**Background**

Film and survey crews who build their own aircraft need a bare folding frame for a large six-rotor camera drone. They add motors, propellers, speed controllers, batteries and flight electronics. Unfolded, such a frame doesn't fit a car or a sensible case.

**Goals**

- Wheelbase 1400 mm, with propellers up to 660 mm and at least 30 mm between tips.
- Carry 5 kg under the belly, with 400 mm clear height there, and up to 5 kg of batteries on top.
- Fold, as a bare frame, into 850 × 750 × 650 mm.
- One person spreads and folds it without tools, releasing each arm with at most 20 N. Motor leads stay plugged in.
- A fitted arm that is let go from level must not strike its stop.
- Bare frame under 4.2 kg.

**Constraints**

- 200 frames a year.
- Full thrust is 49 N per rotor. Motor, propeller and controller weigh up to 0.5 kg per arm.
- Landing at 3 g with 15 kg all-up mass; operators trade payload against batteries within that.
- A folded arm must stand a 100 N push at the motor in either direction of folding.
- Motors mount on four M3 screws, on any circle from 25 to 35 mm.
- Two 12-cell packs, 44.4 V, each up to 80 mm wide and 90 mm high, with XT90 plugs. Together they supply 60 A steadily. Each controller has an XT30 plug and draws 10 A, or 18 A for seconds.
- Used outdoors in dust and on damp grass.
- The maker is a small firm in the multirotor trade. It has printers, laser and router tables, machining centres, lathes and an assembly bench, and can call on moulders, casters, sheet-metal shops, platers, circuit-board makers, composite suppliers and fastener stockists.

The designer's answer:

**Which way an arm should fold**

Six rotors on a 1400 mm wheelbase sit 700 mm from the centre and 700 mm from each other, so 660 mm propellers leave 40 mm between tips. Full thrust is 6 × 49 = 294 N, twice the weight of a 15 kg aircraft.

I put the fold 325 mm out from the centre. The motor is then 375 mm beyond the pivot, and the tip of its housing 424 mm. I could fold the arms sideways, but neighbouring pivots are only 325 mm apart, so each arm would run into the next hinge. I could fold them up, but then thrust opens the joint: 49 N × 0.375 m = 18.4 N m, which is 840 N on a latch 22 mm from the pivot. Folding down turns this round. With the pivot 13 mm under the tube's axis, thrust presses the stop faces together, and the latch only holds up the arm on the ground.

The price is height. The pivots stand 466 mm above the floor, so a hanging arm clears it by about 40 mm. With the pivot at 250 mm the tip would reach 499 mm down and hit the floor. Moving it outward widens the folded frame by 2 mm for each millimetre.

**A hinge that thrust closes**

The hinge halves are milled from 6061-T6. At 1,200 a year of each, casting would save little, because the tube bores, pivot seats and latch slots need machining anyway. Milling asks for rounded pocket corners and slits that a saw can enter from the mouth.

At full thrust the pivot pin takes 18.4 N m / 31 mm, about 600 N, in double shear. It is hardened 420 stainless, 4.96 mm across, in two flanged bronze bushes.

A fitted arm weighs on the pivot with about 2.3 N m: 0.5 kg at 375 mm gives 1.8 N m, and the arm itself the rest. To stop it slamming, an M3 screw draws two steel sleeves against the bush flanges through three disc springs. At 0.7 N m the screw pulls about 1,150 N. Two faces × 1,150 N × 0.2 × 3.5 mm brake the fold with about 1.6 N m. Over the full 100° that absorbs 2.8 J, while the falling arm brings about 2.5 J, so it stops short. This has to stay dry, and the margin rests on the friction coefficient.

The latch is a sprung button with a hardened 3 mm cross pin. As the arm rises, two hooks push the pin down and it springs up behind their lips. Their 7° flanks then wedge the joint shut. Arm and motor load the pin with 2.3 N m / 22 mm = 105 N, or about 310 N in a 3 g landing. The spring's rate is 1.75 N/mm, so the thumb feels 4.4 N at rest and 12.7 N fully pressed.

Folded, the knuckle stops on a heel 12 mm from the pivot. A 100 N push inward becomes 100 × 375 / 12 = 3,100 N there. The eye carries it on 45.5 mm², at 69 MPa.

Leads cross the hinge through a level 22 × 8 mm way, which passes an XT30 plug. It lies about 9 mm above the pivot, so the builder must leave up to 16 mm of slack for folding.

**Arm, root and body**

The arms are bought carbon tube, 30 × 28 mm. Where the stub leaves the body, 503 mm from the rotor, the moment is 24.6 N m, and a section modulus of 639 mm³ gives 39 MPa.

Each stub lies in a root clamp, milled from 7075-T6, between the plates. Two cap screws at 1 kN each press it down 23 mm from its inner end. That resists 46 N m of rocking against 26.5 N m at full thrust. Rivets set the angle and keep the tube in.

The body is two plates, 44 mm apart and 340 mm across the flats, with six walls. I choose glass-epoxy for the bottom plate and phenolic laminate for the rest. Carbon sheet is much stiffer, but it conducts, and a 44.4 V board with only lacquer over its solder joints sits between these plates. Both laminates also let radio through. Aluminium would weigh about twice as much as phenolic. The top plate is 2 mm and the bottom plate 3 mm and of the stronger laminate, because the legs bend it. Routing suits 200 sets a year and any outline.

The motor housings are milled too, with 2 mm side walls and vents for the controller. An acetal ring guards the leads where they enter. Two lock screws stand in holes drilled in line with the hinge's rivet holes, so the rotor axis can't be set crooked.

**Legs long enough for hanging arms**

The hanging arms, rather than the payload, set the leg length. The struts are 18 × 16 mm carbon tube, 440 mm long. Upright struts would stand on a 216 mm track; splaying them 20° gives 532 mm. In a 441 N landing each leg takes 110 N, 158 mm outboard of its root: 17.4 N m. At the socket's mouth that is 16 N m, or 74 MPa in the strut. The socket's flange runs inward as a tongue to spread this moment over the plate. Skids are 20 mm carbon tube with a foam sleeve at each end.

**Power, assembly and service**

Two XT90 sockets, each rated 40 A, feed six XT30 sockets on one board. The battery sockets end 0.4 mm under the deck, below two windows. The motor sockets open under a screwed hatch. Four straps hold the packs. Tubes, straps, the belt for the folded arms, connectors, disc springs, dowels, rivets and screws are bought; the board and the latch springs are made to my drawings.

Leg sockets, spacers, board and root clamps go on the bottom plate first. Each arm is built on the bench, pushed home, riveted and clamped. Then come walls, top plate, hatch, straps and landing gear. An outer arm comes off by drawing its pivot pin. A stub means lifting the deck and drilling out two rivets, which I accept for a joint that can't pull out.

**Against the brief**

- Wheelbase and tips: met, 1400 mm and 40 mm.
- Clear height: met, 450 mm under the screw heads.
- Payload of 5 kg: to be tested. It hangs from the spacers' bottom screws, which the builder changes for longer ones; there is no rail. At 15 kg all-up, with 3.97 kg of frame and 3 kg on the arms, a 5 kg payload leaves 3.03 kg for batteries and flight electronics.
- Batteries: size met; 80 mm of width fits between strap slots 92.5 mm apart, and a 450 mm strap closes round 90 mm of height with its full tail. The 5 kg on the deck is to be tested.
- Folded size: met, within 745 × 670 mm and about 560 mm high with loose straps, once each arm is pushed to 88° or more. Besides friction and its own weight, only the belt described below holds it there.
- Handling: no tools on the frame, met. Release force: to be tested. The spring takes 12.7 N, and friction on the wedged pin comes on top, so the other hand should hold up the arm. Leads stay plugged in, given the slack. Large propellers must fold or come off first, as a hanging motor's axis is only 91 mm above the floor.
- No slam: missed in the wet, and to be tested dry, since it depends on dry friction. Damp grass wets the faces, and under a coefficient of 0.18 the arm strikes. Stiffer disc springs, drawn by a stronger screw, must press harder; a wet test has to show by how much, and arms then lift less easily.
- Mass: to be checked. The specification says 3,970 g, which is my sum of the pieces, and the belt adds about 70 g. That leaves 0.16 kg for errors in my sum, so the first frame gets weighed.
- Thrust of 49 N: to be tested. I estimate 195 MPa at the root clamp's saddle. Every hover at 15 kg brings at least half of that stress, so fatigue matters, and the saddle's life under such cycles has to be worked out before release. 6061-T6 yields near 275 MPa, too little for the push on a folded arm below, so the clamp is of 7075-T6, which yields near 500 MPa but costs more.
- Landing: to be tested. I estimate 45 to 90 MPa in the bottom plate, a thin margin for phenolic. So the plate is glass-epoxy, some three times as strong, for about 0.15 kg more.
- Push of 100 N on a folded arm: inward, to be tested, at an estimated 125 MPa in the heel. In the root clamp, 100 N × 388 mm = 38.8 N m is 1.5 times the thrust's moment, or about 290 MPa: 6061 would yield, and 7075-T6 carries it. Outward, to be tested with the belt on; without it only friction resists, and the arm swings up undamaged. The belt is 20 mm polyester webbing, 2.3 m long, with a side-release buckle, and comes loose in the box. It goes round all six tubes, outside the legs and just above the motor housings, 275 mm from the pivots. Its runs meet at 120° on each tube, so a pull of 100 × 375 / 275 = 136 N in it holds the arm, and loads the other five no more than the inward push does. It should be snug, not hard: 50 N in it adds 50 N × 288 mm = 14.4 N m to an inward push, which makes about 400 MPa in the clamp and 170 MPa in the heel.
- Motor mounting: met, slots from 25 to 35 mm.
- Current: the connectors meet 60 A, with 30 A in each XT90 and 10 A in each XT30; the board's heating is to be tested. At 18 A per motor, each XT90 carries 54 A and each XT30 18 A, above their steady ratings of 40 and 15 A but under their peaks of 90 and 30 A. The bus has no fuse.
- Dust and damp: to be tested. Outside the electrics, metal is anodised, stainless or bronze, except for the blackened steel lock screws, and nothing is sealed. The board's joints are lacquered after soldering, with the sockets' mouths masked, as a wet short on this unfused bus can start a fire.
- 200 a year: not shown. Routing, milling and turning suit the number, but 38 milled pieces per frame make 7,600 a year, and their machine hours have to be added up against the maker's; not costed.

The model that follows doesn't have the stiffer disc springs and their stronger screw yet. They hold up its release. The belt and the board's lacquer aren't in it yet either.

design.py (build123d, millimetres) builds the pieces and their assembly, and ends with product, the parts list, where each made piece names the folder of its shop programs. Its other words: bodies: what moves as one, the first standing still; joins: how the copies of a body hold; joints: a tree, each at 0 in the pose drawn; after: joints that move first; holds_by: the pair that keeps a setting, or hand, or load; flexible: thin and springy; stops: copies that meet at the end of a range; springs: their two ends; order: each copy with the way it comes from, and how far; show: about six seconds of the product at work; set: formed after fitting; in_place: wound, tied or threaded where it sits; carries: the load of its use; yearly: how many are made in a year; spec: the ratings, loads, sizes and flows of such a product; drives: what moves each axis; tools: tool points with their payload. Part 1 of 2:

FILE: design.py
"""Folding hexacopter frame, 1400 mm wheelbase, with its six arms hanging."""

from math import cos, pi, radians, sin, tan

from build123d import *


# ---------------------------------------------------------------- layout
WHEELBASE = 1400
ARMS = 6
PITCH = 360 / ARMS
FOLD_R = 325  # body centre to each pivot
FOLD_STOP = 100  # the knuckle lies on the heel of the flange
HANG = (88, 92, 93, 91, 96, 99)  # how far each arm is folded down

# ---------------------------------------------------------------- M3 holes
M3, M3_CORE, M3_CLEAR = 3, 2.5, 3.2
TAP_DEPTH, CORE_DEPTH = 7.5, 9
DRILL_POINT = 118
LEAD_IN = 0.5

# ---------------------------------------------------------------- body
PLATE_T, BODY_GAP = 2, 44
BELLY_T = 3
FLAT_R, LOBE_R = 170, 200
LOBE_TIP_W, LOBE_ROOT_W, PLATE_CORNER = 41, 60, 2
WALL_R, WALL_T, WALL_L = 166, 1.5, 139
TAB_AT, TAB_L, TAB_PLAY, TAB_RELIEF = 32, 29, 0.2, 2
HATCH_W, HATCH_L, HATCH_SEAM = 120, 128, 1
HATCH_HOLE_X, HATCH_HOLE_D = 28, 5
WINDOW_X, WINDOW_Y, WINDOW_W, WINDOW_L = 15, -133, 11, 22  # each passes an XT90 plug
MAST_HOLE_Y = 145
STRAP_Y, STRAP_IN_X, STRAP_OUT_X, STRAP_SLOT_W, STRAP_SLOT_L = 40, 11.5, 104, 2, 24
LEAD_HOLE_Y, LEAD_HOLE_L, LEAD_HOLE_W = 115, 30, 14  # way for the payload's leads
STANDOFF_D, RIM_STANDOFF_R = 6.35, 161
HATCH_STANDOFF = (53, 57)
DECK_STANDOFFS = ((76, 15.5), (23, 76))

# ---------------------------------------------------------------- power board
BOARD_Y, BOARD_W, BOARD_L, BOARD_T, BOARD_CORNER = -106, 88, 96, 1.6, 3
BOARD_POSTS, POST_H = ((31, -44), (40, 28)), 24  # the battery sockets end just under the deck, so the plugs can be gripped
BOARD_PASS_D = 9  # two of the deck's standoffs pass through the board
XT90_W, XT90_L, XT90_H, XT90_PITCH, XT90_PIN, XT90_HOLE = 10, 21, 18, 10.9, 4.5, 4.8  # XT90 socket
XT30_W, XT30_H, XT30_BACK, XT30_FRONT, XT30_NOSE = 10, 5.2, 2, 8, 6  # XT30PW socket, measured from its pins
XT30_PITCH, XT30_PIN, XT30_HOLE = 5, 1.6, 1.9
XT30_LEG_AT, XT30_LEG, XT30_LEG_HOLE = (5.5, 5), 0.8, 1
OUTLET_PITCH = 14.5  # the six motor sockets open under the hatch

# ---------------------------------------------------------------- battery straps
STRAP_W, STRAP_T, STRAP_TAIL, STRAP_RISE = 20, 1.2, 55, 3.5
RING_WIRE, RING_SPAN, RING_W = 2, 10, 26
SLACK_X, SLACK_DROP, SLACK_BEND = (70, 81, 102), (14, 40), 4  # until a pack takes it up, the rest of the 450 hangs under the deck

# ---------------------------------------------------------------- tubes and their slit sockets
# Roll-wrapped 3K carbon tube in catalogue sizes. The tube maker grinds it, cuts it to length and drills both ends in one jig.
ARM_D, ARM_BORE = 30, 28
CARBON_DENSITY = 1.55  # g/cm3
STRUT_D, STRUT_BORE = 18, 16
SKID_D, SKID_BORE = 20, 18
SLIP = 0.05  # the tubes come ground, 0 to 0.05 under size
SOCKET_WALL, SOCKET_L, OUTER_SOCKET_L = 2, 38, 35
LUG_W, LUG_L, LUG_REACH, LUG_ROOT, LUG_CORNER = 12, 7, 9.5, 2, 2.5  # the lug's length for each pinch screw
PINCH_REACH = 5.5  # tube's skin to the pinch screw
SLIT_W, SLIT_SAW, SLIT_BREAK, SLIT_STOP = 1.6, 40, 3, 5  # sawn slit
BLEND = 3  # at the root of each arm socket
FOOT_W, FOOT_H, FOOT_REACH, FOOT_ROOT = 18, 4, 31, 6.5  # the pad beneath that root
RIVET_D, RIVET_HOLE, RIVET_AT = 3, 3.1, 21  # from the tube's end
PILOT_HOLE = 2.5  # spare rivet holes

# ---------------------------------------------------------------- root clamp
CLAMP_R, CLAMP_L, CLAMP_W, CLAMP_RING = 177, 20, 43, 35
CLAMP_POST, CLAMP_FILLET, CLAMP_STEP = 7, 3, 10
CLAMP_SCREW_X, CLAMP_SCREW_Z = 18, (5, 15)
CLAMP_WAIST_W, CLAMP_WAIST_H, CLAMP_WAIST_CORNER = 36, 22, 2
CAP_L, CAP_GAP, CAP_EAR = 9, 2, 10  # the cap clears the saddle's roots either way round
# The arm's whole moment passes round the cap's saddle, so its floor lies over the tube's axis and its roots are round.
# They run out past the ends of the floor, and so leave no feather edge
SADDLE_Y, SADDLE_ROOT, SADDLE_RUN = 0.5, 3, 1
# Inside the body the seat runs on as a barrel. The cap presses the stub on the seat's floor with 2 kN, 23 from its end,
# so it can't lift under 46 N m; a shoulder stops it, and two rivets clock it and keep it in
TAIL_L, TAIL_SHOULDER, TAIL_BORE, TAIL_RIVET_AT = 20, 2, 25, 9

# ---------------------------------------------------------------- folding hinge
HINGE_W, HINGE_TOP, HINGE_CORNER = 35, 19, 1.5
PIVOT_DROP, PIVOT_OUT, EYE_R, EYE_W = 13, 7, 5, 13  # pivot under the tube's axis, and out from the stop face
FLANGE_T = 4
KNUCKLE_T, KNUCKLE_FLOOR = 16.5, 1.5  # deep enough for the hooks' beaks
POCKET_W, POCKET_TOP, POCKET_CORNER, WEB_T = 28, 17, 2, 2
# The leads' way runs level through both halves, from the top of the eye to the web, so no edge closes across it
CABLE_W, CABLE_H, CABLE_CORNER, CABLE_MOUTH_CORNER, CABLE_BEVEL, BEVEL_R = 22, 8, 3.5, 5.5, 1, 3
FORK_GAP, FORK_DEPTH, FORK_PLAY = 14.4, 13.2, 0.1
HEEL_W, HEEL_L, HEEL_ROOT = 16, 9, 5  # the folded knuckle lies on its tip, 12 from the pivot
EDGE = 0.3

# ---------------------------------------------------------------- pivot
# The pivot screw draws two steel sleeves against the eye's bronze bushes, through three disc springs: 1150 N at 0.7 N m.
PIVOT_HOLE, PIVOT_D, PIVOT_HEAD_D, PIVOT_HEAD_T = 5, 4.96, 7, 3
PIVOT_SLOT_W, PIVOT_SLOT_DEPTH = 1, 0.8
PIVOT_RECESS_D, PIVOT_RECESS = 7.3, 2  # takes the pin's head on one side, washer and springs on the other
PIVOT_DRAW = 0.6  # the pin ends short of the washer
PIVOT_RELIEF_D, PIVOT_RELIEF_W = 4.7, 0.9  # run-out for the grinding wheel
PIVOT_TAP_DEPTH, PIVOT_CORE_DEPTH = 6, 7.5  # the pin is solid where it is in shear
BUSH_SEAT, BUSH_D, BUSH_L, BUSH_FLANGE_D, BUSH_FLANGE_T = 6.5, 6.53, 6, 9.4, 0.5
SLEEVE_D, SLEEVE_FLANGE_T, SLEEVE_FLAT, SLEEVE_PROUD, KEY_PLAY = 6.46, 1.5, 3.4, 0.2, 0.05
WASHER_D, WASHER_T = 7, 0.5
DISCS, DISC_H = 3, 0.65  # DIN 6796 M3 in series, each 0.85 high when free, drawn flat as squeezed

# ---------------------------------------------------------------- latch
# Ramps, flanks, slots and the button's stem are greased (NLGI 2, with PTFE); the pivot stays dry.
LATCH_Y, LATCH_OUT, LATCH_TRAVEL = 10, 5, 4.8  # the free pin, over the tube's axis and out from the stop face
LATCH_PIN_D, LATCH_PIN_L, LATCH_SLOT = 3, 32, 3.1
LATCH_TAKE_UP, LATCH_CATCH, HOOK_WEDGE = 1, 1.6, 7  # the pin seats on the flank 1 short of its slot's end, 1.6 over the lip
HOOK_IN, HOOK_OUT, HOOK_TOP, HOOK_BACK, HOOK_CORNER = 5.2, 13.3, 16.5, 10, 1.5
# A beak on each hook meets the pin at 38 degrees to its slot, and so presses it down up to a friction of 0.48
HOOK_L, HOOK_LAND, HOOK_RISE, HOOK_RAMP_R, HOOK_TIP = 14.5, 0.2, 2.9, 30, 1.5
BOSS_W, BOSS_LOW = 9, 11.8  # guides the button over 7.2
BUTTON_HOLE, BUTTON_D, BUTTON_HEAD_D, BUTTON_HEAD_T = 5.6, 5.54, 8, 2
BUTTON_TAIL, BUTTON_CROSS_HOLE = 2.8, 2.97
SPRING_D, SPRING_WIRE, SPRING_COILS, SPRING_L, SPRING_FREE = 7.4, 0.7, 4, 11, 13.5  # wire and free length

# ---------------------------------------------------------------- motor box
BOX_W, BOX_H, BOX_L, BOX_CROWN, BOX_CHAMFER = 44, 38, 91, 8, 2.5
BOX_WALL, BOX_ROOT_WALL, BOX_FLOOR, BOX_FILLET, BOX_BOSS = 2, 4, 3, 5, 3.2
BOX_PINCH_SCREWS = 2
MOTOR_AT = 50  # root of the box to the motor's axis
MOTOR_HOLE, MOTOR_RING, MOTOR_WEB = 18, 26, 11
MOTOR_CIRCLES = (25, 35)  # four M3 motor screws on any circle between these, sizes
FACE_W, FACE_START, FACE_SHOULDER, FACE_TIP, FACE_CORNER = 39, 12.5, 80, (10.5, 90), 2
VENT_L, VENT_W, VENT_PITCH, VENT_ROWS, VENT_AT = 24, 2, 5.4, 4, (24.5, 68.5)
COVER_T, COVER_SCREWS = 1.5, ((18, 4.5), (17.5, 88))
COVER_WINDOW_W, COVER_WINDOW_L, COVER_WINDOW_AT = 30, 64, 47
COVER_TIE_HOLES, COVER_LAMP_AT, COVER_LAMP_PITCH, COVER_HOLE = ((13.5, 10), (13, 83.5)), 92, 6.5, 2.5
GROMMET_SEAT, GROMMET_D, GROMMET_BORE, GROMMET_L = 19, 18.9, 17.3, 6
GROMMET_GRIP, BARB_D, BARB_TIP_D, BARB_LEAD = 4.15, 19.4, 18.7, 1.5  # a thumb presses it in with about 30 N
GROMMET_SLITS, GROMMET_SLIT_W = 8, 1.6
GROMMET_FLANGE_D, GROMMET_FLANGE_T = 22, 3.5

# ---------------------------------------------------------------- landing gear
SPLAY, LEG_X, LEG_Y, STRUT_L = 20, 108, 104, 440
LEG_SOCKET_L, LEG_WEDGE, LEG_VENT = 28, 10, 14
LEG_FLANGE_W, LEG_FLANGE_L, LEG_FLANGE_Y, LEG_FLANGE_CORNER = 35, 50, 12, 4
LEG_TONGUE_AT, LEG_TONGUE_T = 10, 5  # the flange runs on inward as a tongue, to spread the leg's moment
LEG_SCREW_X, LEG_SCREW_OUT = 13.5, (9.5, -32)
TEE_R, TEE_L, TEE_H, TEE_SEAT, TEE_FILLET = 12, 40, 37, 12.5, 3.5
TEE_SCREW_Y, TEE_SCREW_Z, TEE_PILOT_Z = 15.5, (16, 31), 24
SKID_L, FOAM_D, FOAM_BORE, FOAM_L, FOAM_EDGE = 590, 38, 18, 162, 3  # the foam stretches onto the skid
PLUG_D, PLUG_L, PLUG_BORE, PLUG_HEAD_T, PLUG_EDGE = 17.85, 12, 14, 3, 1

# ---------------------------------------------------------------- worked out
LEG_L = LEG_WEDGE + STRUT_L + TEE_SEAT
BELLY_Z = FOAM_D / 2 + LEG_L * cos(radians(SPLAY))
FLOOR_Z = BELLY_Z + BELLY_T
ARM_Z = FLOOR_Z + BODY_GAP / 2
ROOF_Z = FLOOR_Z + BODY_GAP
DECK_Z = ROOF_Z + PLATE_T
STUB_END = FOLD_R - PIVOT_OUT - FLANGE_T
STUB_SEAT = TAIL_SHOULDER - TAIL_L
STUB_L = STUB_END - CLAMP_R - STUB_SEAT
HINGE_FOOT = PIVOT_DROP + EYE_R
KNUCKLE_BACK = KNUCKLE_T - PIVOT_OUT
LATCH_BACK = KNUCKLE_T - LATCH_OUT
CABLE_LOW = EYE_R - PIVOT_DROP
WEB_Y = CABLE_LOW + CABLE_H
HEEL_SLOPE = tan(radians(FOLD_STOP - 90))
HEEL_RAKE = (EYE_R + HEEL_L) * HEEL_SLOPE + EYE_R / sin(radians(FOLD_STOP)) - PIVOT_OUT
SLEEVE_IN = EYE_W / 2 + BUSH_FLANGE_T
SLEEVE_OUT = HINGE_W / 2 - PIVOT_RECESS + SLEEVE_PROUD
SLEEVE_L = SLEEVE_OUT - SLEEVE_IN
KEY_GAP = 2 * (SLEEVE_IN + SLEEVE_FLANGE_T + FORK_PLAY)
KEY_DEPTH = PIVOT_OUT + SLEEVE_FLAT + KEY_PLAY
PIVOT_L = 2 * SLEEVE_OUT - PIVOT_DRAW
HOOK_LOW = LATCH_Y - LATCH_TAKE_UP - LATCH_CATCH
SLOT_PLAY = (LATCH_SLOT - LATCH_PIN_D) / 2
BOX_ROOT = WHEELBASE / 2 - FOLD_R - MOTOR_AT
ARM_TUBE_L = BOX_ROOT - KNUCKLE_BACK
BUTTON_L = HINGE_TOP + SPRING_L - LATCH_Y + BUTTON_TAIL
BASE = (Align.CENTER, Align.CENTER, Align.MIN)
HANGING = (Align.CENTER, Align.CENTER, Align.MAX)
SIDES = (1, -1)


def quartered(x, y):
    return [(x, y), (-x, y), (-x, -y), (x, -y)]


def paired(points):
    """Each place, left and right."""
    return [(side * x, back) for x, back in points for side in SIDES]


def turned(angle, x, y):
    return tuple(Vector(x, y).rotate(Axis.Z, angle))[:2]


ARM_ANGLES = [k * PITCH for k in range(ARMS)]
WALL_ANGLES = [a + PITCH / 2 for a in ARM_ANGLES]
RIM_POINTS = [turned(a, RIM_STANDOFF_R, 0) for a in WALL_ANGLES]
DECK_POINTS = [p for spot in DECK_STANDOFFS for p in quartered(*spot)]
HATCH_POINTS = quartered(*HATCH_STANDOFF)
STANDOFF_POINTS = RIM_POINTS + DECK_POINTS + HATCH_POINTS
CAP_POINTS, CLAMP_POINTS = ([turned(a, CLAMP_R + z, side * CLAMP_SCREW_X) for a in ARM_ANGLES for side in SIDES] for z in CLAMP_SCREW_Z)
LEG_SCREWS = paired([(LEG_SCREW_X, out) for out in LEG_SCREW_OUT])
LEG_POINTS = [(x + out * x / LEG_X, y + across) for x, y in quartered(LEG_X, LEG_Y) for across, out in LEG_SCREWS]
BOARD_HOLES = paired(BOARD_POSTS)
POST_POINTS = [(x, BOARD_Y + y) for x, y in BOARD_HOLES]
BOARD_PASSES = [(x, y - BOARD_Y) for x, y in DECK_POINTS if abs(y - BOARD_Y) < BOARD_L / 2]
XT90_POINTS = [(side * WINDOW_X, WINDOW_Y - BOARD_Y) for side in SIDES]
OUTLET_POINTS = [((k - (ARMS - 1) / 2) * OUTLET_PITCH, BOARD_L / 2 - XT30_FRONT) for k in range(ARMS)]
ACROSS = Plane(origin=(0, 0, 0), x_dir=(0, 1, 0), z_dir=(1, 0, 0))  # side view: sketch x is Y, sketch y is Z
PLAN = Plane(origin=(0, 0, 0), x_dir=(1, 0, 0), z_dir=(0, 1, 0))  # plan view: sketch y runs toward -Z
LEG_SEAT = Plane(origin=(0, 0, -LEG_WEDGE), x_dir=(1, 0, 0), z_dir=(0, -sin(radians(SPLAY)), -cos(radians(SPLAY))))


# ================================================================ shared features
def tapped_hole(thread=TAP_DEPTH, drilled=CORE_DEPTH):
    """A blind M3 hole with its drill point, down from z = 0."""
    point = M3_CORE / 2 / tan(radians(DRILL_POINT / 2))
    with BuildPart() as hole:
        with BuildSketch(Plane.XZ):
            Polygon((0, 0), (0, -drilled - point), (M3_CORE / 2, -drilled), (M3_CORE / 2, -thread), (M3 / 2, -thread), (M3 / 2, 0), align=None)
        revolve(axis=Axis.Z)
    return hole.part


def tube_seat(tube, depth):
    """The bore for a tube, with its lead-in, from z = 0 up to the mouth."""
    r = (tube + SLIP) / 2
    with BuildPart() as seat:
        with BuildSketch(Plane.XZ):
            Polygon((0, 0), (r, 0), (r, depth - LEAD_IN), (r + LEAD_IN, depth), (0, depth), align=None)
        revolve(axis=Axis.Z)
    return seat.part


def socket_outline(tube):
    """A socket seen from its mouth: the barrel, and the lug beneath it."""
    with BuildSketch() as outline:
        Circle(tube / 2 + SOCKET_WALL)
        Rectangle(LUG_W, tube / 2 + LUG_REACH, align=(Align.CENTER, Align.MAX))
        fillet([v for v in outline.vertices() if abs(abs(v.X) - LUG_W / 2) < 0.01 and v.Y > -tube / 2 - SOCKET_WALL], LUG_ROOT)
    return outline.sketch


def slit_saw_centre(tube, length):
    """Where the saw stops, as (Y, Z)."""
    return -(tube / 2 - SLIT_BREAK + SLIT_SAW / 2), length / 2 + SLIT_STOP


def pinch_heights(length, screws):
    return [length - (k + 0.5) * LUG_L for k in range(screws)]


def slit_socket(tube, length, screws=1):
    """A slit collar with its pinch screws' holes, standing on z = 0. The screws' heads lie toward -X."""
    saw_y, saw_z = slit_saw_centre(tube, length)
    with BuildPart() as socket:
        Cylinder(tube / 2 + SOCKET_WALL, length, align=BASE)
        extrude(Plane.XY.offset(length) * socket_outline(tube), -screws * LUG_L)
        fillet(socket.edges().filter_by(Axis.X).group_by(Axis.Y)[0], LUG_CORNER)
        add(tube_seat(tube, length), mode=Mode.SUBTRACT)
        with BuildSketch(ACROSS):
            SlotCenterPoint((saw_y, length), (saw_y, saw_z), SLIT_SAW)
        extrude(amount=SLIT_W / 2, both=True, mode=Mode.SUBTRACT)
        with Locations([Pos(0, -tube / 2 - PINCH_REACH, z) * ACROSS.location for z in pinch_heights(length, screws)]):
            Cylinder(M3 / 2, LUG_W, align=BASE, mode=Mode.SUBTRACT)
            Cylinder(M3_CLEAR / 2, LUG_W, align=HANGING, mode=Mode.SUBTRACT)
    return socket.part


def foot_outline():
    with BuildSketch() as outline:
        Circle(ARM_D / 2 + SOCKET_WALL)
        Rectangle(FOOT_W, FOOT_REACH, align=(Align.CENTER, Align.MAX))
        fillet([v for v in outline.vertices() if -ARM_D / 2 < v.Y < -1], FOOT_ROOT)
        fillet(outline.vertices().group_by(Axis.Y)[0], LUG_ROOT)
    return outline.sketch


def socket_foot(face):
    """The blend round an arm socket's root and the pad beneath it, as far as the face that they stand on."""
    with BuildPart() as foot:
        Cylinder(2 * FOOT_REACH, 1, align=HANGING)
        extrude(foot_outline(), FOOT_H)
        fillet(foot.faces().filter_by(Plane.XY).sort_by(Axis.Z)[1].inner_wires()[0].edges(), BLEND)
        extrude(face, FOOT_H, dir=(0, 0, 1), mode=Mode.INTERSECT)
        Cylinder(ARM_D / 2 + SOCKET_WALL / 2, FOOT_H, align=BASE, mode=Mode.SUBTRACT)
    return foot.part


def cross_hole(d, z):
    with BuildPart() as hole:
        with Locations(Pos(0, 0, z) * ACROSS.location):
            Cylinder(d / 2, 2 * BOX_W)
    return hole.part


def plain_tube(d, bore, length):
    with BuildPart() as tube:
        with BuildSketch():
            Circle(d / 2)
            Circle(bore / 2, mode=Mode.SUBTRACT)
        extrude(amount=length)
    return tube.part


# ================================================================ body
def plate_outline():
    """The hexagon with its six lobes and the slots for the walls' tabs."""
    root = (FLAT_R - LOBE_ROOT_W / 2 * sin(radians(PITCH / 2))) / cos(radians(PITCH / 2))
    lobe = [(root, -LOBE_ROOT_W / 2), (LOBE_R, -LOBE_TIP_W / 2), (LOBE_R, LOBE_TIP_W / 2), (root, LOBE_ROOT_W / 2)]
    with BuildSketch() as outline:
        Polygon(*[turned(a, *p) for a in ARM_ANGLES for p in lobe], align=None)
        fillet(outline.vertices(), PLATE_CORNER)
        with PolarLocations(WALL_R, ARMS, PITCH / 2), Locations((0, TAB_AT), (0, -TAB_AT)):
            SlotCenterToCenter(TAB_L + TAB_PLAY, WALL_T + TAB_PLAY, rotation=90, mode=Mode.SUBTRACT)
    return outline.sketch


TOP_HOLES = RIM_POINTS + DECK_POINTS + CLAMP_POINTS + CAP_POINTS + [(0, MAST_HOLE_Y)]
BOTTOM_HOLES = STANDOFF_POINTS + CLAMP_POINTS + CAP_POINTS + LEG_POINTS + POST_POINTS


def make_top_plate():
    with BuildPart() as plate:
        with BuildSketch():
            add(plate_outline())
            RectangleRounded(HATCH_W + 2 * HATCH_SEAM, HATCH_L + 2 * HATCH_SEAM, PLATE_CORNER + HATCH_SEAM, mode=Mode.SUBTRACT)
            with Locations([(side * WINDOW_X, WINDOW_Y) for side in SIDES]):
                RectangleRounded(WINDOW_W, WINDOW_L, 1, mode=Mode.SUBTRACT)
            with Locations(quartered(STRAP_OUT_X, STRAP_Y)):
                SlotOverall(STRAP_SLOT_L, STRAP_SLOT_W, rotation=90, mode=Mode.SUBTRACT)
            with Locations(TOP_HOLES):  # those over the clamp caps let a key through
                Circle(M3_CLEAR / 2, mode=Mode.SUBTRACT)
        extrude(amount=PLATE_T)
    return plate.part


def make_bottom_plate():
    with BuildPart() as plate:
        with BuildSketch():
            add(plate_outline())
            with Locations((0, LEAD_HOLE_Y)):
                SlotOverall(LEAD_HOLE_L, LEAD_HOLE_W, mode=Mode.SUBTRACT)
            with Locations(BOTTOM_HOLES):
                Circle(M3_CLEAR / 2, mode=Mode.SUBTRACT)
        extrude(amount=BELLY_T)
    return plate.part


def make_hatch():
    with BuildPart() as hatch:
        with BuildSketch():
            RectangleRounded(HATCH_W, HATCH_L, PLATE_CORNER)
            with Locations(quartered(STRAP_IN_X, STRAP_Y)):
                SlotOverall(STRAP_SLOT_L, STRAP_SLOT_W, rotation=90, mode=Mode.SUBTRACT)
            with Locations(HATCH_POINTS):
                Circle(M3_CLEAR / 2, mode=Mode.SUBTRACT)
            with GridLocations(2 * HATCH_HOLE_X, 0, 2, 1):
                Circle(HATCH_HOLE_D / 2, mode=Mode.SUBTRACT)
        extrude(amount=PLATE_T)
    return hatch.part


def make_side_wall():
    with BuildPart() as wall:
        with BuildSketch():
            Rectangle(WALL_L, BODY_GAP)
            with GridLocations(2 * TAB_AT, 0, 2, 1):
                Rectangle(TAB_L, BODY_GAP + 2 * PLATE_T)
            with GridLocations(2 * TAB_AT, BODY_GAP, 2, 2), GridLocations(TAB_L + TAB_RELIEF, 0, 2, 1):
                Circle(TAB_RELIEF / 2, mode=Mode.SUBTRACT)  # reliefs at the tabs' roots
        extrude(amount=WALL_T)
    return wall.part


def spacer(length):
    with BuildPart() as rod:
        Cylinder(STANDOFF_D / 2, length, align=BASE)
        chamfer(rod.edges().filter_by(GeomType.CIRCLE), EDGE)
        with Locations(Pos(0, 0, length), Rot(180, 0, 0)):
            add(tapped_hole(), mode=Mode.SUBTRACT)
    return rod.part


def make_standoff():
    return spacer(BODY_GAP)


def make_board_post():
    return spacer(POST_H)


def make_power_board():
    with BuildPart() as board:
        with BuildSketch():
            RectangleRounded(BOARD_W, BOARD_L, BOARD_CORNER)
            with Locations(BOARD_HOLES):
                Circle(M3_CLEAR / 2, mode=Mode.SUBTRACT)
            with Locations(BOARD_PASSES):
                Circle(BOARD_PASS_D / 2, mode=Mode.SUBTRACT)
            with Locations(XT90_POINTS), GridLocations(0, XT90_PITCH, 1, 2):
                Circle(XT90_HOLE / 2, mode=Mode.SUBTRACT)
            with Locations(OUTLET_POINTS):
                with GridLocations(XT30_PITCH, 0, 2, 1):
                    Circle(XT30_HOLE / 2, mode=Mode.SUBTRACT)
                with Locations(paired([XT30_LEG_AT])):
                    Circle(XT30_LEG_HOLE / 2, mode=Mode.SUBTRACT)
        extrude(amount=BOARD_T)
    return board.part


# ================================================================ arm roots
def clamp_outline():
    with BuildSketch() as outline:
        Circle(CLAMP_RING / 2)
        with GridLocations(CLAMP_W - CLAMP_POST, 0, 2, 1):
            Rectangle(CLAMP_POST, BODY_GAP)
        fillet([v for v in outline.vertices() if 1 < abs(v.Y) < BODY_GAP / 2 - 1], CLAMP_FILLET)
    return outline.sketch


def make_root_clamp():
    """Z runs out along the arm, Y is up. Behind the outer ring lies a saddle for the cap, and behind that the barrel."""
    with BuildPart() as clamp:
        extrude(clamp_outline(), CLAMP_L)
        with BuildSketch(Plane.XY.offset(CLAMP_STEP - SADDLE_RUN)):
            with GridLocations(CLAMP_WAIST_W + 2 * CLAMP_POST, 0, 2, 1):
                RectangleRounded(2 * CLAMP_POST, CLAMP_WAIST_H, CLAMP_WAIST_CORNER)
        extrude(amount=CLAMP_L, mode=Mode.SUBTRACT)
        Cylinder(ARM_D / 2 + SOCKET_WALL, TAIL_L, align=HANGING)
        with BuildSketch(ACROSS) as saddle, Locations((SADDLE_Y, -SADDLE_RUN)):
            Rectangle(BODY_GAP, CLAMP_STEP + SADDLE_RUN, align=(Align.MIN, Align.MIN))
            fillet(saddle.vertices().group_by(Axis.X)[0], SADDLE_ROOT)
        extrude(amount=CLAMP_W, both=True, mode=Mode.SUBTRACT)
        with Locations((0, 0, STUB_SEAT)):
            add(tube_seat(ARM_D, CLAMP_L - STUB_SEAT), mode=Mode.SUBTRACT)
        Cylinder(TAIL_BORE / 2, TAIL_L, align=HANGING, mode=Mode.SUBTRACT)
        chamfer(clamp.edges().group_by(Axis.Z)[0].sort_by(SortBy.RADIUS)[0], CABLE_BEVEL)
        add(cross_hole(RIVET_HOLE, STUB_SEAT + TAIL_RIVET_AT), mode=Mode.SUBTRACT)
        inner, outer = CLAMP_SCREW_Z
        for x in (CLAMP_SCREW_X, -CLAMP_SCREW_X):
            with Locations(Location((x, BODY_GAP / 2, outer), (-90, 0, 0)), Location((x, SADDLE_Y, inner), (-90, 0, 0))):
                add(tapped_hole(), mode=Mode.SUBTRACT)
            with Locations(Location((x, -BODY_GAP / 2, outer), (90, 0, 0))):
                add(tapped_hole(), mode=Mode.SUBTRACT)
            with Locations(Location((x, -BODY_GAP / 2, inner), (90, 0, 0))):
                add(tapped_hole(drilled=BODY_GAP / 2 + SADDLE_Y), mode=Mode.SUBTRACT)
        add(cross_hole(PILOT_HOLE, outer), mode=Mode.SUBTRACT)
    return clamp.part


def make_clamp_cap():
    with BuildPart() as cap:
        with BuildSketch() as outline:
            Circle(CLAMP_RING / 2)
            Rectangle(CLAMP_W, 2 * CAP_EAR)
            fillet([v for v in outline.vertices() if v.Y > 1 and abs(v.X) < CLAMP_RING / 2], LUG_ROOT)
            Circle((ARM_D + SLIP) / 2, mode=Mode.SUBTRACT)
            with Locations((0, SADDLE_Y + CAP_GAP)):
                Rectangle(CLAMP_W, CLAMP_RING, align=(Align.CENTER, Align.MAX), mode=Mode.SUBTRACT)
        extrude(amount=CAP_L)
        with Locations([Location((side * CLAMP_SCREW_X, CAP_EAR, CAP_L / 2), (-90, 0, 0)) for side in SIDES]):
            Hole(M3_CLEAR / 2)
    return cap.part


def drilled_tube(length, far_hole):
    """An arm tube with the hinge's rivet holes near z = 0, and in line with them the holes that clock its other end."""
    with BuildPart() as tube:
        add(plain_tube(ARM_D, ARM_BORE, length))
        for z in (RIVET_AT, length - far_hole):
            add(cross_hole(RIVET_HOLE, z), mode=Mode.SUBTRACT)
    return tube.part


def make_stub_tube():
    return drilled_tube(STUB_L, TAIL_RIVET_AT)


def make_arm_tube():
    return drilled_tube(ARM_TUBE_L, RIVET_AT)


# ================================================================ folding hinge
def hinge_outline():
    with BuildSketch() as outline:
        with Locations((0, (HINGE_TOP - HINGE_FOOT) / 2)):
            Rectangle(HINGE_W, HINGE_TOP + HINGE_FOOT)
        fillet(outline.vertices().group_by(Axis.Y)[-1], HINGE_CORNER)
    return outline.sketch


def flange_outline():
    """The inner half's flange, with the heel that stops the folded arm."""
    with BuildSketch() as outline:
        add(hinge_outline())
        Rectangle(HEEL_W, HINGE_FOOT + HEEL_L, align=(Align.CENTER, Align.MAX))
        fillet([v for v in outline.vertices() if abs(v.X) < HEEL_W and abs(v.Y + HINGE_FOOT) < 0.01], HEEL_ROOT)
    return outline.sketch


def cable_window():
    with BuildSketch() as window, Locations((0, CABLE_LOW)):
        RectangleRounded(CABLE_W, CABLE_H, CABLE_CORNER, align=(Align.CENTER, Align.MIN))
    return window.sketch


BEVEL_RUN = [(side * (CABLE_W / 2 - CABLE_CORNER), WEB_Y + CABLE_BEVEL - BEVEL_R) for side in SIDES]


def cable_bevel():
    """The bevel over the leads, down from a stop face at z = 0: closing, the two bevels push a stray lead back."""
    with BuildPart() as bevel:
        with BuildSketch(), Locations((0, BEVEL_RUN[0][1])):
            SlotCenterToCenter(2 * BEVEL_RUN[0][0], 2 * BEVEL_R)
        extrude(amount=-2 * CABLE_BEVEL, taper=45)
    return bevel.part


def hook_flank(y):
    """How far the notch's flank lies from the stop face. It wedges the pin against the front wall of its slots."""
    return LATCH_OUT - SLOT_PLAY + LATCH_PIN_D / 2 / cos(radians(HOOK_WEDGE)) + (LATCH_Y - LATCH_TAKE_UP - y) * tan(radians(HOOK_WEDGE))


def hook_outline():
    """A hook from the side, its root on y = 0: the ramp presses the latch pin down, and the notch's flank draws the joint shut."""
    r, wedge = LATCH_SLOT / 2, radians(HOOK_WEDGE)
    notch, lip, tip = hook_flank(LATCH_Y) - r / cos(wedge), hook_flank(HOOK_LOW), HOOK_LOW + HOOK_RISE
    crest = (LATCH_Y + r * sin(wedge), -notch - r * cos(wedge))
    with BuildSketch() as hook:
        with BuildLine():
            Polyline((tip, -HOOK_L), (tip + HOOK_TIP, -HOOK_L), (HOOK_TOP, -HOOK_BACK), (HOOK_TOP, 0), (HOOK_LOW, 0), (HOOK_LOW, r - notch), (LATCH_Y, r - notch))
            ThreePointArc((LATCH_Y, r - notch), (LATCH_Y + r, -notch), crest)
            Polyline(crest, (HOOK_LOW, -lip), (HOOK_LOW, -lip - HOOK_LAND))
            RadiusArc((HOOK_LOW, -lip - HOOK_LAND), (tip, -HOOK_L), HOOK_RAMP_R)
        make_face()
    return hook.sketch


def hook_blanks():
    """Both hooks, seen from their tips."""
    with BuildSketch() as blanks:
        with Locations(paired([((HOOK_IN + HOOK_OUT) / 2, (HOOK_LOW + HOOK_TOP) / 2)])):
            Rectangle(HOOK_OUT - HOOK_IN, HOOK_TOP - HOOK_LOW)
        fillet(blanks.vertices().group_by(Axis.Y)[-1], HOOK_CORNER)
    return blanks.sketch


def make_inner_hinge():
    """On the stub: socket, stop flange with its heel, two hooks and the eye. Z runs toward the socket's mouth, Y is up."""
    stop_face = Pos(0, 0, -FLANGE_T)
    with BuildPart() as hinge:
        extrude(stop_face * hook_blanks(), HOOK_L, dir=(0, 0, -1))
        extrude(stop_face * (ACROSS * hook_outline()), HOOK_OUT, both=True, mode=Mode.INTERSECT)
        with BuildSketch():
            add(flange_outline())
            add(cable_window(), mode=Mode.SUBTRACT)
        extrude(amount=-FLANGE_T)
        with Locations(stop_face * Rot(0, 180, 0)):
            add(cable_bevel(), mode=Mode.SUBTRACT)
        with BuildSketch(ACROSS), Locations((-HINGE_FOOT - HEEL_L, -FLANGE_T)):
            Polygon((0, 0), (HEEL_RAKE / HEEL_SLOPE, 0), (0, HEEL_RAKE), align=None)
        extrude(amount=HEEL_W, both=True, mode=Mode.SUBTRACT)
        with BuildSketch(ACROSS), Locations((-PIVOT_DROP, -FLANGE_T - PIVOT_OUT)):
            Circle(EYE_R)
            Rectangle(2 * EYE_R, PIVOT_OUT, align=(Align.CENTER, Align.MIN))
            Circle(BUSH_SEAT / 2, mode=Mode.SUBTRACT)
        extrude(amount=EYE_W / 2, both=True)
        add(socket_foot(flange_outline()))
        add(slit_socket(ARM_D, SOCKET_L))
        add(cross_hole(RIVET_HOLE, RIVET_AT), mode=Mode.SUBTRACT)
    return hinge.part


def latch_pocket():
    """Room for the hooks and the pin, round the boss that guides the button."""
    with BuildSketch() as pocket:
        with Locations((0, POCKET_TOP)):
            Rectangle(POCKET_W, POCKET_TOP - WEB_Y - WEB_T, align=(Align.CENTER, Align.MAX))
        with Locations((0, BOSS_LOW)):
            Rectangle(BOSS_W, HINGE_TOP, align=(Align.CENTER, Align.MIN), mode=Mode.SUBTRACT)
        fillet([v for v in pocket.vertices() if abs(v.Y - BOSS_LOW) > 0.01], POCKET_CORNER)
    return pocket.sketch


def cable_mouth():
    with BuildSketch() as mouth:
        with Locations((0, CABLE_LOW)):
            Rectangle(POCKET_W, CABLE_H, align=(Align.CENTER, Align.MIN))
        fillet(mouth.vertices().group_by(Axis.Y)[0], CABLE_MOUTH_CORNER)
        fillet(mouth.vertices().group_by(Axis.Y)[-1], POCKET_CORNER)
    return mouth.sketch


def latch_slot():
    with BuildSketch() as slot, Locations((LATCH_Y - LATCH_TRAVEL / 2, -LATCH_BACK)):
        SlotOverall(LATCH_TRAVEL + LATCH_PIN_D, LATCH_SLOT)
    return slot.sketch


def make_outer_hinge():
    """On the arm: socket and a knuckle with the fork, the cable way and the latch pocket."""
    stop_face = Plane.XY.offset(-KNUCKLE_T)
    with BuildPart() as hinge:
        extrude(hinge_outline(), -KNUCKLE_T)
        fillet(hinge.edges().filter_by(Axis.X).group_by(Axis.Z)[0].sort_by(Axis.Y)[0], EYE_R)
        for pocket in (latch_pocket(), cable_mouth()):
            extrude(stop_face * pocket, KNUCKLE_T - KNUCKLE_FLOOR, dir=(0, 0, 1), mode=Mode.SUBTRACT)
        extrude(cable_window(), -KNUCKLE_FLOOR, mode=Mode.SUBTRACT)
        with Locations(stop_face.location * Rot(0, 180, 0)):
            add(cable_bevel(), mode=Mode.SUBTRACT)
        with Locations((0, WEB_Y, -KNUCKLE_T)):  # room for the eye, and a ledge at each side that keys a sleeve
            for gap, depth in ((FORK_GAP, FORK_DEPTH), (KEY_GAP, KEY_DEPTH)):
                Box(gap, 2 * HINGE_FOOT, depth, align=(Align.CENTER, Align.MAX, Align.MIN), mode=Mode.SUBTRACT)
        with Locations(both_sides(Pos(0, -PIVOT_DROP, -KNUCKLE_BACK), HINGE_W / 2)):
            CounterBoreHole(BUSH_SEAT / 2, PIVOT_RECESS_D / 2, PIVOT_RECESS, HINGE_W / 2)
        extrude(ACROSS * latch_slot(), HINGE_W, both=True, mode=Mode.SUBTRACT)
        with Locations(Location((0, HINGE_TOP, -LATCH_BACK), (-90, 0, 0))):
            Hole(BUTTON_HOLE / 2, HINGE_TOP - LATCH_Y)
        add(socket_foot(hinge_outline()))
        add(slit_socket(ARM_D, OUTER_SOCKET_L))
        add(cross_hole(RIVET_HOLE, RIVET_AT), mode=Mode.SUBTRACT)
    return hinge.part


def make_pivot_pin():
    """Hardened and ground. The head stands on z = 0; the far end takes the pivot screw."""
    with BuildPart() as pin:
        Cylinder(PIVOT_HEAD_D / 2, PIVOT_HEAD_T, align=BASE)
        Cylinder(PIVOT_D / 2, PIVOT_L, align=HANGING)
        rims = pin.edges().filter_by(GeomType.CIRCLE).sort_by(Axis.Z)
        chamfer([rims[0], rims[-1]], EDGE)
        with BuildSketch():
            Circle(PIVOT_HEAD_D / 2)
            Circle(PIVOT_RELIEF_D / 2, mode=Mode.SUBTRACT)
        extrude(amount=-PIVOT_RELIEF_W, mode=Mode.SUBTRACT)
        with Locations((0, 0, PIVOT_HEAD_T)):
            Box(PIVOT_HEAD_D, PIVOT_SLOT_W, PIVOT_SLOT_DEPTH, align=HANGING, mode=Mode.SUBTRACT)
        with Locations(Location((0, 0, -PIVOT_L), (180, 0, 0))):
            add(tapped_hole(PIVOT_TAP_DEPTH, PIVOT_CORE_DEPTH), mode=Mode.SUBTRACT)
    return pin.part


def make_pivot_bush():  # the friction sleeve rubs on its flange
    with BuildPart() as bush:
        Cylinder(BUSH_FLANGE_D / 2, BUSH_FLANGE_T, align=BASE)
        Cylinder(BUSH_D / 2, BUSH_L, align=HANGING)
        chamfer(bush.edges().sort_by(Axis.Z)[0], EDGE)
        Hole(PIVOT_HOLE / 2)
    return bush.part


def make_friction_sleeve():
    """The rubbing face lies on z = 0; the flat of the flange, toward +X, lies on the fork's ledge."""
    with BuildPart() as sleeve:
        Cylinder(BUSH_FLANGE_D / 2, SLEEVE_FLANGE_T, align=BASE)
        Cylinder(SLEEVE_D / 2, SLEEVE_L, align=BASE)
        chamfer(sleeve.edges().filter_by(GeomType.CIRCLE).sort_by(Axis.Z)[0], EDGE)
        chamfer(sleeve.edges().filter_by(GeomType.CIRCLE).sort_by(Axis.Z)[-1], SLEEVE_PROUD)
        Hole(PIVOT_HOLE / 2)
        split(bisect_by=Plane.YZ.offset(SLEEVE_FLAT), keep=Keep.BOTTOM)
    return sleeve.part


def make_latch_button():
    """The head stands on z = 0."""
    with BuildPart() as button:
        Cylinder(BUTTON_HEAD_D / 2, BUTTON_HEAD_T, align=BASE)
        Cylinder(BUTTON_D / 2, BUTTON_L, align=HANGING)
        rims = button.edges().filter_by(GeomType.CIRCLE).sort_by(Axis.Z)
        chamfer([rims[0], rims[-1]], LEAD_IN)
        add(cross_hole(BUTTON_CROSS_HOLE, BUTTON_TAIL - BUTTON_L), mode=Mode.SUBTRACT)
    return button.part


def make_latch_spring():
    return plain_tube(SPRING_D, SPRING_D - 2 * SPRING_WIRE, SPRING_L)


# ================================================================ motor box
def box_outline(side=0.0, root=0.0):
    """The box's plan, with y from the root toward the crown; side and root take the walls off."""
    half = BOX_W / 2
    crown_r = (half**2 + BOX_CROWN**2) / (2 * BOX_CROWN)
    with BuildSketch() as outline:
        with Locations((0, BOX_L + BOX_CROWN - crown_r)):
            Circle(crown_r - side)
            Rectangle(BOX_W, BOX_L, align=(Align.CENTER, Align.MAX))
        with Locations((0, root)):
            Rectangle(BOX_W - 2 * side, 2 * BOX_L, align=(Align.CENTER, Align.MIN), mode=Mode.INTERSECT)
        if not side:
            chamfer(outline.vertices().group_by(Axis.Y)[0], BOX_CHAMFER)
            fillet([v for v in outline.vertices() if abs(v.Y - BOX_L) < 0.01], BOX_CHAMFER)
    return outline.sketch


def box_pocket():
    with BuildSketch() as pocket:
        add(box_outline(BOX_WALL, BOX_ROOT_WALL))
        with Locations(paired(COVER_SCREWS)):
            Circle(BOX_BOSS, mode=Mode.SUBTRACT)
        offset(pocket.faces().sort_by(SortBy.AREA)[-1], -BOX_FILLET, mode=Mode.REPLACE)
        offset(amount=BOX_FILLET)
    return pocket.sketch


def motor_face_openings():
    """Four windows round a cross, the hole for the motor's shaft and the slots for its screws."""
    half, (tip_x, tip) = FACE_W / 2, FACE_TIP
    with BuildSketch() as openings:
        Polygon((-half, FACE_START), (half, FACE_START), (half, FACE_SHOULDER), (tip_x, tip), (-tip_x, tip), (-half, FACE_SHOULDER), align=None)
        with Locations((0, MOTOR_AT)):
            Circle(MOTOR_RING / 2, mode=Mode.SUBTRACT)
            for angle in (45, -45):
                Rectangle(BOX_L, MOTOR_WEB, rotation=angle, mode=Mode.SUBTRACT)
        fillet(openings.vertices(), FACE_CORNER)
        with Locations((0, MOTOR_AT)):
            Circle(MOTOR_HOLE / 2)
            with PolarLocations(sum(MOTOR_CIRCLES) / 4, 4, 45):
                SlotCenterToCenter((MOTOR_CIRCLES[1] - MOTOR_CIRCLES[0]) / 2, M3_CLEAR)
    return openings.sketch


def make_motor_box():
    """Z runs toward the socket's mouth; the motor sits on the face at +Y."""
    with BuildPart() as box:
        extrude(PLAN * box_outline(), BOX_H / 2, both=True)
        extrude(PLAN.offset(-BOX_H / 2) * box_pocket(), BOX_H - BOX_FLOOR, dir=(0, 1, 0), mode=Mode.SUBTRACT)
        extrude(PLAN.offset(BOX_H / 2) * motor_face_openings(), BOX_FLOOR, dir=(0, -1, 0), mode=Mode.SUBTRACT)
        with BuildSketch(ACROSS):
            with Locations([(0, -back) for back in VENT_AT]), GridLocations(VENT_PITCH, 0, VENT_ROWS, 1):
                SlotOverall(VENT_L, VENT_W, rotation=90)
        extrude(amount=BOX_W, both=True, mode=Mode.SUBTRACT)
        with Locations([Location((x, -BOX_H / 2, -back), (90, 0, 0)) for x, back in paired(COVER_SCREWS)]):
            add(tapped_hole(), mode=Mode.SUBTRACT)
        Cylinder(GROMMET_SEAT / 2, GROMMET_L, align=HANGING, mode=Mode.SUBTRACT)
        with BuildSketch(mode=Mode.PRIVATE) as root_face:
            Rectangle(BOX_W - 2 * BOX_CHAMFER, BOX_H)
        add(socket_foot(root_face.sketch))
        add(slit_socket(ARM_D, SOCKET_L, BOX_PINCH_SCREWS))
        add(cross_hole(M3, RIVET_AT), mode=Mode.SUBTRACT)  # for the two lock screws
    return box.part


COVER_HOLES = paired(COVER_TIE_HOLES) + [(k * COVER_LAMP_PITCH, COVER_LAMP_AT) for k in (-1, 0, 1)]


def make_box_cover():
    with BuildPart() as cover:
        with BuildSketch():
            add(box_outline())
            with Locations((0, COVER_WINDOW_AT)):
                RectangleRounded(COVER_WINDOW_W, COVER_WINDOW_L, PLATE_CORNER, mode=Mode.SUBTRACT)
            with Locations(paired(COVER_SCREWS)):
                Circle(M3_CLEAR / 2, mode=Mode.SUBTRACT)
            with Locations(COVER_HOLES):
                Circle(COVER_HOLE / 2, mode=Mode.SUBTRACT)
        extrude(amount=COVER_T)
    return cover.part


def make_cable_ring():  # keeps the motor's leads off the metal edge; eight barbed fingers hold it in
    with BuildPart() as ring:
        with BuildSketch(Plane.XZ):
            Polygon((0, 0), (0, -GROMMET_L), (BARB_TIP_D / 2, -GROMMET_L), (BARB_D / 2, BARB_LEAD - GROMMET_L), (BARB_D / 2, -GROMMET_GRIP),
                    (GROMMET_D / 2, -GROMMET_GRIP), (GROMMET_D / 2, 0), align=None)
        revolve(axis=Axis.Z)
        Cylinder(GROMMET_FLANGE_D / 2, GROMMET_FLANGE_T, align=BASE)
        Hole(GROMMET_BORE / 2)
        rims = ring.edges().filter_by(GeomType.CIRCLE).group_by(SortBy.RADIUS)[0]
        chamfer(rims, EDGE)
        with PolarLocations(GROMMET_D / 2, GROMMET_SLITS):
            Box(GROMMET_L, GROMMET_SLIT_W, GROMMET_L, align=HANGING, mode=Mode.SUBTRACT)
    return ring.part


# ================================================================ landing gear
def leg_flange_outline():
    with BuildSketch() as outline, Locations((0, LEG_FLANGE_Y)):
        RectangleRounded(LEG_FLANGE_W, LEG_FLANGE_L, LEG_FLANGE_CORNER)
    return outline.sketch


def make_leg_socket():
    """Z runs down the strut. The wedge-shaped flange gives the splay."""
    with BuildPart() as socket:
        with BuildSketch():
            add(leg_flange_outline())
            Circle(LEG_VENT / 2, mode=Mode.SUBTRACT)
        extrude(amount=-LEG_FLANGE_L)
        split(bisect_by=LEG_SEAT, keep=Keep.BOTTOM)
        with Locations(LEG_SEAT.location * Pos(0, -LEG_TONGUE_AT, -LEG_TONGUE_T)):
            Box(2 * LEG_FLANGE_W, LEG_FLANGE_L, LEG_FLANGE_L, align=(Align.CENTER, Align.MAX, Align.MAX), mode=Mode.SUBTRACT)
        with Locations([LEG_SEAT.location * Pos(x, y) for x, y in LEG_SCREWS]):
            Hole(M3 / 2)
        add(slit_socket(STRUT_D, LEG_SOCKET_L))
    return socket.part


def make_strut():
    return plain_tube(STRUT_D, STRUT_BORE, STRUT_L)


def make_skid():
    return plain_tube(SKID_D, SKID_BORE, SKID_L)


TEE_SCREWS = [(side * TEE_SCREW_Y, z) for z in TEE_SCREW_Z for side in SIDES]


def tee_neck():
    with BuildSketch() as neck:
        Circle(TEE_R)
        Rectangle(LUG_W, TEE_L)
        fillet([v for v in neck.vertices() if 1 < abs(v.Y) < TEE_R], TEE_FILLET)
    return neck.sketch


def make_tee():
    """The skid runs along Y and the strut up Z. One slit opens both bores; the screws' heads lie toward +X."""
    with BuildPart() as tee:
        with BuildSketch(PLAN):
            Circle(TEE_R)
            Rectangle(2 * TEE_R, TEE_R, align=(Align.CENTER, Align.MAX))
        extrude(amount=TEE_L / 2, both=True)
        extrude(Plane.XY.offset(TEE_R) * tee_neck(), TEE_H - TEE_R)
        fillet(tee.edges().filter_by(Axis.X).group_by(Axis.Z)[-1], LUG_CORNER)
        with Locations((0, 0, TEE_SEAT)):
            add(tube_seat(STRUT_D, TEE_H - TEE_SEAT), mode=Mode.SUBTRACT)
        Cylinder(LEG_VENT / 2, TEE_H, align=BASE, mode=Mode.SUBTRACT)
        with Locations(Rot(90, 0, 0), Rot(-90, 0, 0)):
            add(tube_seat(SKID_D, TEE_L / 2), mode=Mode.SUBTRACT)
        Box(SLIT_W, TEE_L, TEE_H, align=BASE, mode=Mode.SUBTRACT)
        with Locations([Pos(0, y, z) * ACROSS.location for y, z in TEE_SCREWS]):
            Cylinder(M3_CLEAR / 2, LUG_W, align=BASE, mode=Mode.SUBTRACT)
            Cylinder(M3 / 2, LUG_W, align=HANGING, mode=Mode.SUBTRACT)
        with Locations(Pos(0, 0, TEE_PILOT_Z) * ACROSS.location):
            Cylinder(PILOT_HOLE / 2, TEE_H, align=BASE, mode=Mode.SUBTRACT)
    return tee.part


def make_foam_sleeve():
    with BuildPart() as sleeve:
        add(plain_tube(FOAM_D, FOAM_BORE, FOAM_L))
        fillet(sleeve.edges().filter_by(GeomType.CIRCLE).group_by(SortBy.RADIUS)[-1], FOAM_EDGE)
    return sleeve.part


def make_skid_plug():
    """The head stands on z = 0."""
    with BuildPart() as plug:
        Cylinder(SKID_D / 2, PLUG_HEAD_T, align=BASE)
        Cylinder(PLUG_D / 2, PLUG_L, align=HANGING)
        rims = plug.edges().filter_by(GeomType.CIRCLE).sort_by(Axis.Z)
        chamfer(rims[-1], PLUG_EDGE)
        chamfer(plug.edges().filter_by(GeomType.CIRCLE).sort_by(Axis.Z)[0], LEAD_IN)
        Cylinder(PLUG_BORE / 2, PLUG_L, align=HANGING, mode=Mode.SUBTRACT)
    return plug.part


# ================================================================ bought parts
def cap_screw(length):
    """ISO 4762 M3."""
    with BuildPart() as screw:
        Cylinder(2.75, 3, align=BASE)
        Cylinder(M3 / 2, length, align=HANGING)
        rims = screw.edges().filter_by(GeomType.CIRCLE).sort_by(Axis.Z)
        chamfer([rims[0], rims[-1]], EDGE)
        with BuildSketch(Plane.XY.offset(3)):
            RegularPolygon(1.25, 6, major_radius=False)
        extrude(amount=-1.6, mode=Mode.SUBTRACT)
    return screw.part

def button_screw(size, length, head_d, head_h, key):
    """ISO 7380."""
    with BuildPart() as screw:
        with BuildSketch(Plane.XZ):
            with BuildLine():
                Polyline((0.2 * head_d + 0.1, head_h), (0, head_h), (0, -length), (size / 2 - EDGE, -length), (size / 2, EDGE - length), (size / 2, 0), (head_d / 2, 0), (head_d / 2, 0.2))
                RadiusArc((head_d / 2, 0.2), (0.2 * head_d + 0.1, head_h), -0.6 * head_d)
            make_face()
        revolve(axis=Axis.Z)
        with BuildSketch(Plane.XY.offset(head_h)):
            RegularPolygon(key / 2, 6, major_radius=False)
        extrude(amount=-0.6 * head_h, mode=Mode.SUBTRACT)
    return screw.part


def make_lock_screw():
    """ISO 4026 M3 x 4. It lies flush in the motor box's collar, and its tip stands in the tube's hole"""
    with BuildPart() as screw:
        Cylinder(M3 / 2, 4, align=HANGING)
        chamfer(screw.edges().filter_by(GeomType.CIRCLE).sort_by(Axis.Z)[0], EDGE)
        with BuildSketch():
            RegularPolygon(0.75, 6, major_radius=False)
        extrude(amount=-1.6, mode=Mode.SUBTRACT)
    return screw.part


def make_rivet():
    """ISO 15983 blind rivet as set, through the socket's wall and the tube's."""
    grip = SOCKET_WALL + (ARM_D - ARM_BORE) / 2
    with BuildPart() as rivet:
        with BuildSketch(Plane.XZ):
            with BuildLine():
                Polyline((0.9, 1.1), (0.9, 0), (0, 0), (0, -grip - 2.5), (RIVET_D / 2, -grip - 2.5), (2.3, -grip - 1.2), (2.3, -grip - 0.2), (RIVET_D / 2, -grip - 0.1), (RIVET_D / 2, 0), (2.9, 0), (2.9, 0.2))
                RadiusArc((2.9, 0.2), (0.9, 1.1), -5)
            make_face()
        revolve(axis=Axis.Z)
    return rivet.part


def make_latch_pin():
    """ISO 8734 dowel, hardened and ground."""
    with BuildPart() as pin:
        Cylinder(LATCH_PIN_D / 2, LATCH_PIN_L, align=BASE)
        chamfer(pin.edges().filter_by(GeomType.CIRCLE), EDGE)
    return pin.part


def make_battery_socket():
    """XT90, upright; the chamfered end keys the plug."""
    with BuildPart() as socket:
        with BuildSketch() as shell:
            Rectangle(XT90_W, XT90_L)
            chamfer(shell.vertices().group_by(Axis.Y)[0], 2.5)
        extrude(amount=XT90_H)
        with BuildSketch(Plane.XY.offset(XT90_H)):
            offset(shell.sketch, -1, kind=Kind.INTERSECTION)
        extrude(amount=-11, mode=Mode.SUBTRACT)
        with Locations((0, 0, -BOARD_T - 2)), GridLocations(0, XT90_PITCH, 1, 2):
            Cylinder(XT90_PIN / 2, XT90_H + BOARD_T, align=BASE)
    return socket.part


def make_motor_socket():
    """XT30PW, lying, with its pins on the origin; the chamfered side of its nose keys the plug."""
    with BuildPart() as socket:
        with Locations((0, XT30_BACK)):
            Box(XT30_W, XT30_FRONT - XT30_BACK, XT30_H, align=(Align.CENTER, Align.MIN, Align.MIN))
        with BuildSketch(PLAN.offset(XT30_FRONT)) as nose, Locations((0, -XT30_H / 2)):
            Rectangle(XT30_W - 1.2, XT30_H - 1.2)
            chamfer(nose.vertices().group_by(Axis.X)[0], 1)
            with GridLocations(XT30_PITCH, 0, 2, 1):
                Circle(1, mode=Mode.SUBTRACT)
        extrude(amount=XT30_NOSE)
        with Locations((0, 0, XT30_H / 2)), GridLocations(XT30_PITCH, 0, 2, 1):
            Box(XT30_PIN, 2 * XT30_BACK, XT30_PIN)
            Cylinder(XT30_PIN / 2, XT30_H, align=HANGING)
        with Locations((0, XT30_LEG_AT[1], XT30_H / 2)):
            Box(2 * XT30_LEG_AT[0] + 1, 2, 1)
            with GridLocations(2 * XT30_LEG_AT[0], 0, 2, 1):
                Cylinder(XT30_LEG / 2, XT30_H, align=HANGING)
    return socket.part


# How each strap lies on the deck, as (x, height, bend radius): its side of the body, the bar that its tail is
# doubled round, the ring's lean, the run from there to the first slot, and the run from the second slot to the ring.
DRAPES = {
    "front left": dict(side=-1, y=-STRAP_Y, bar=(-106, 18), lean=160, over=[(-42, 13, 30)], back=[(-124, 9, 20), (-147, 32, 3.5)]),
    "rear left": dict(side=-1, y=STRAP_Y, bar=(-116, 19), lean=190, over=[(-54, 6, 15), (-32, 15, 12)], back=[(-141, 3, 6), (-143, 18, 6)]),
    "front right": dict(side=1, y=-STRAP_Y, bar=(97, 17), lean=-50, over=[(34, 56, 30), (-6, 54, 12), (-4, 20, 30)], back=[]),
    "rear right": dict(side=1, y=STRAP_Y, bar=(50, 14), lean=-5, over=[(-25, 37, 6), (-12, 13, 20)], back=[(88, 10, 30)]),
}


def strap_run(points):
    with BuildLine() as run:
        FilletPolyline([p[:2] for p in points], radius=[p[2] for p in points[1:-1]])
    return run.line


def make_strap(drape):
    """A closed hook-and-loop strap, down through the hatch and up through the top plate, drawn upright in XY."""
    bar, side = Vector(drape["bar"]), drape["side"]
    sewn = bar + Vector(turned(drape["lean"], RING_SPAN, 0))
    under = -PLATE_T - STRAP_T / 2
    down, up = side * STRAP_IN_X, side * STRAP_OUT_X
    rise = [(up, STRAP_RISE, 2)] if drape["back"] else []
    (inner, neck, outer), (high, low) = (side * x for x in SLACK_X), SLACK_DROP
    slack = [(x, y, SLACK_BEND) for x, y in ((inner, under), (inner, -low), (outer, -low), (outer, -high), (neck, -high), (neck, under))]
    run = strap_run([(bar.X, bar.Y), *drape["over"], (down, STRAP_RISE, 2), (down, under, 1), *slack, (up, under, 1), *rise, *drape["back"], (sewn.X, sewn.Y)])
    way = (Vector(drape["over"][0][:2]) - bar).normalized()
    top = Vector(-way.Y, way.X) * (1 if way.X > 0 else -1)
    with BuildPart() as strap:
        with BuildSketch():
            trace(run, STRAP_T)
            with Locations(bar, sewn):
                Circle(RING_WIRE / 2 + STRAP_T)
        extrude(amount=STRAP_W / 2, both=True)
        with BuildSketch(Plane(origin=bar, x_dir=way, z_dir=top)) as tail:
            Rectangle(STRAP_TAIL, STRAP_W, align=(Align.MIN, Align.CENTER))
            fillet(tail.vertices().group_by(Axis.X)[-1], 0.4 * STRAP_W)
        extrude(amount=1.6 * STRAP_T)
        with Locations(bar, sewn):
            Cylinder(RING_WIRE / 2, STRAP_W, mode=Mode.SUBTRACT)
    return strap.part


def make_strap_ring():
    """A welded wire ring; its bars lie along Z, at x = 0 and x = RING_SPAN."""
    with BuildPart() as ring:
        with BuildSketch(Plane.XZ, mode=Mode.PRIVATE) as loop:
            RectangleRounded(RING_SPAN, RING_W, 2.5, align=(Align.MIN, Align.CENTER))
        with BuildSketch():
            Circle(RING_WIRE / 2)
        sweep(path=loop.sketch.wire())
    return ring.part


# ================================================================ places
OUTWARD = Plane(origin=(0, 0, 0), x_dir=(0, 1, 0), z_dir=(1, 0, 0)).location
INWARD = Plane(origin=(0, 0, 0), x_dir=(0, -1, 0), z_dir=(-1, 0, 0)).location
FLIP = Rot(180, 0, 0)
TO_X, FROM_X, TO_Y = Rot(0, 90, 0), Rot(0, -90, 0), Rot(-90, 0, 0)

roots = [Rot(0, 0, a) * Pos(0, 0, ARM_Z) for a in ARM_ANGLES]
arms = [root * Pos(FOLD_R, 0, -PIVOT_DROP) * Rot(0, hang, 0) * Pos(0, 0, PIVOT_DROP) for root, hang in zip(roots, HANG)]
clamps = [root * Pos(CLAMP_R, 0, 0) * OUTWARD for root in roots]
inners = [root * Pos(STUB_END, 0, 0) * INWARD for root in roots]
outers = [arm * Pos(KNUCKLE_BACK, 0, 0) * OUTWARD for arm in arms]
boxes = [arm * Pos(BOX_ROOT, 0, 0) * INWARD for arm in arms]
pivots = [outer * Pos(0, -PIVOT_DROP, -KNUCKLE_BACK) for outer in outers]
latches = [outer * Pos(0, 0, -LATCH_BACK) for outer in outers]
sleeves = [pivot * Plane(origin=(side * SLEEVE_IN, 0, 0), x_dir=(0, 0, 1), z_dir=(side, 0, 0)).location for pivot in pivots for side in SIDES]
stacks = [pivot * TO_X * Pos(0, 0, SLEEVE_OUT) for pivot in pivots]
rivet_rows = [place * Pos(0, 0, RIVET_AT) for place in inners + outers] + [place * Pos(0, 0, STUB_SEAT + TAIL_RIVET_AT) for place in clamps]
covers = [box * Pos(0, -BOX_H / 2 - COVER_T, 0) * PLAN.location for box in boxes]
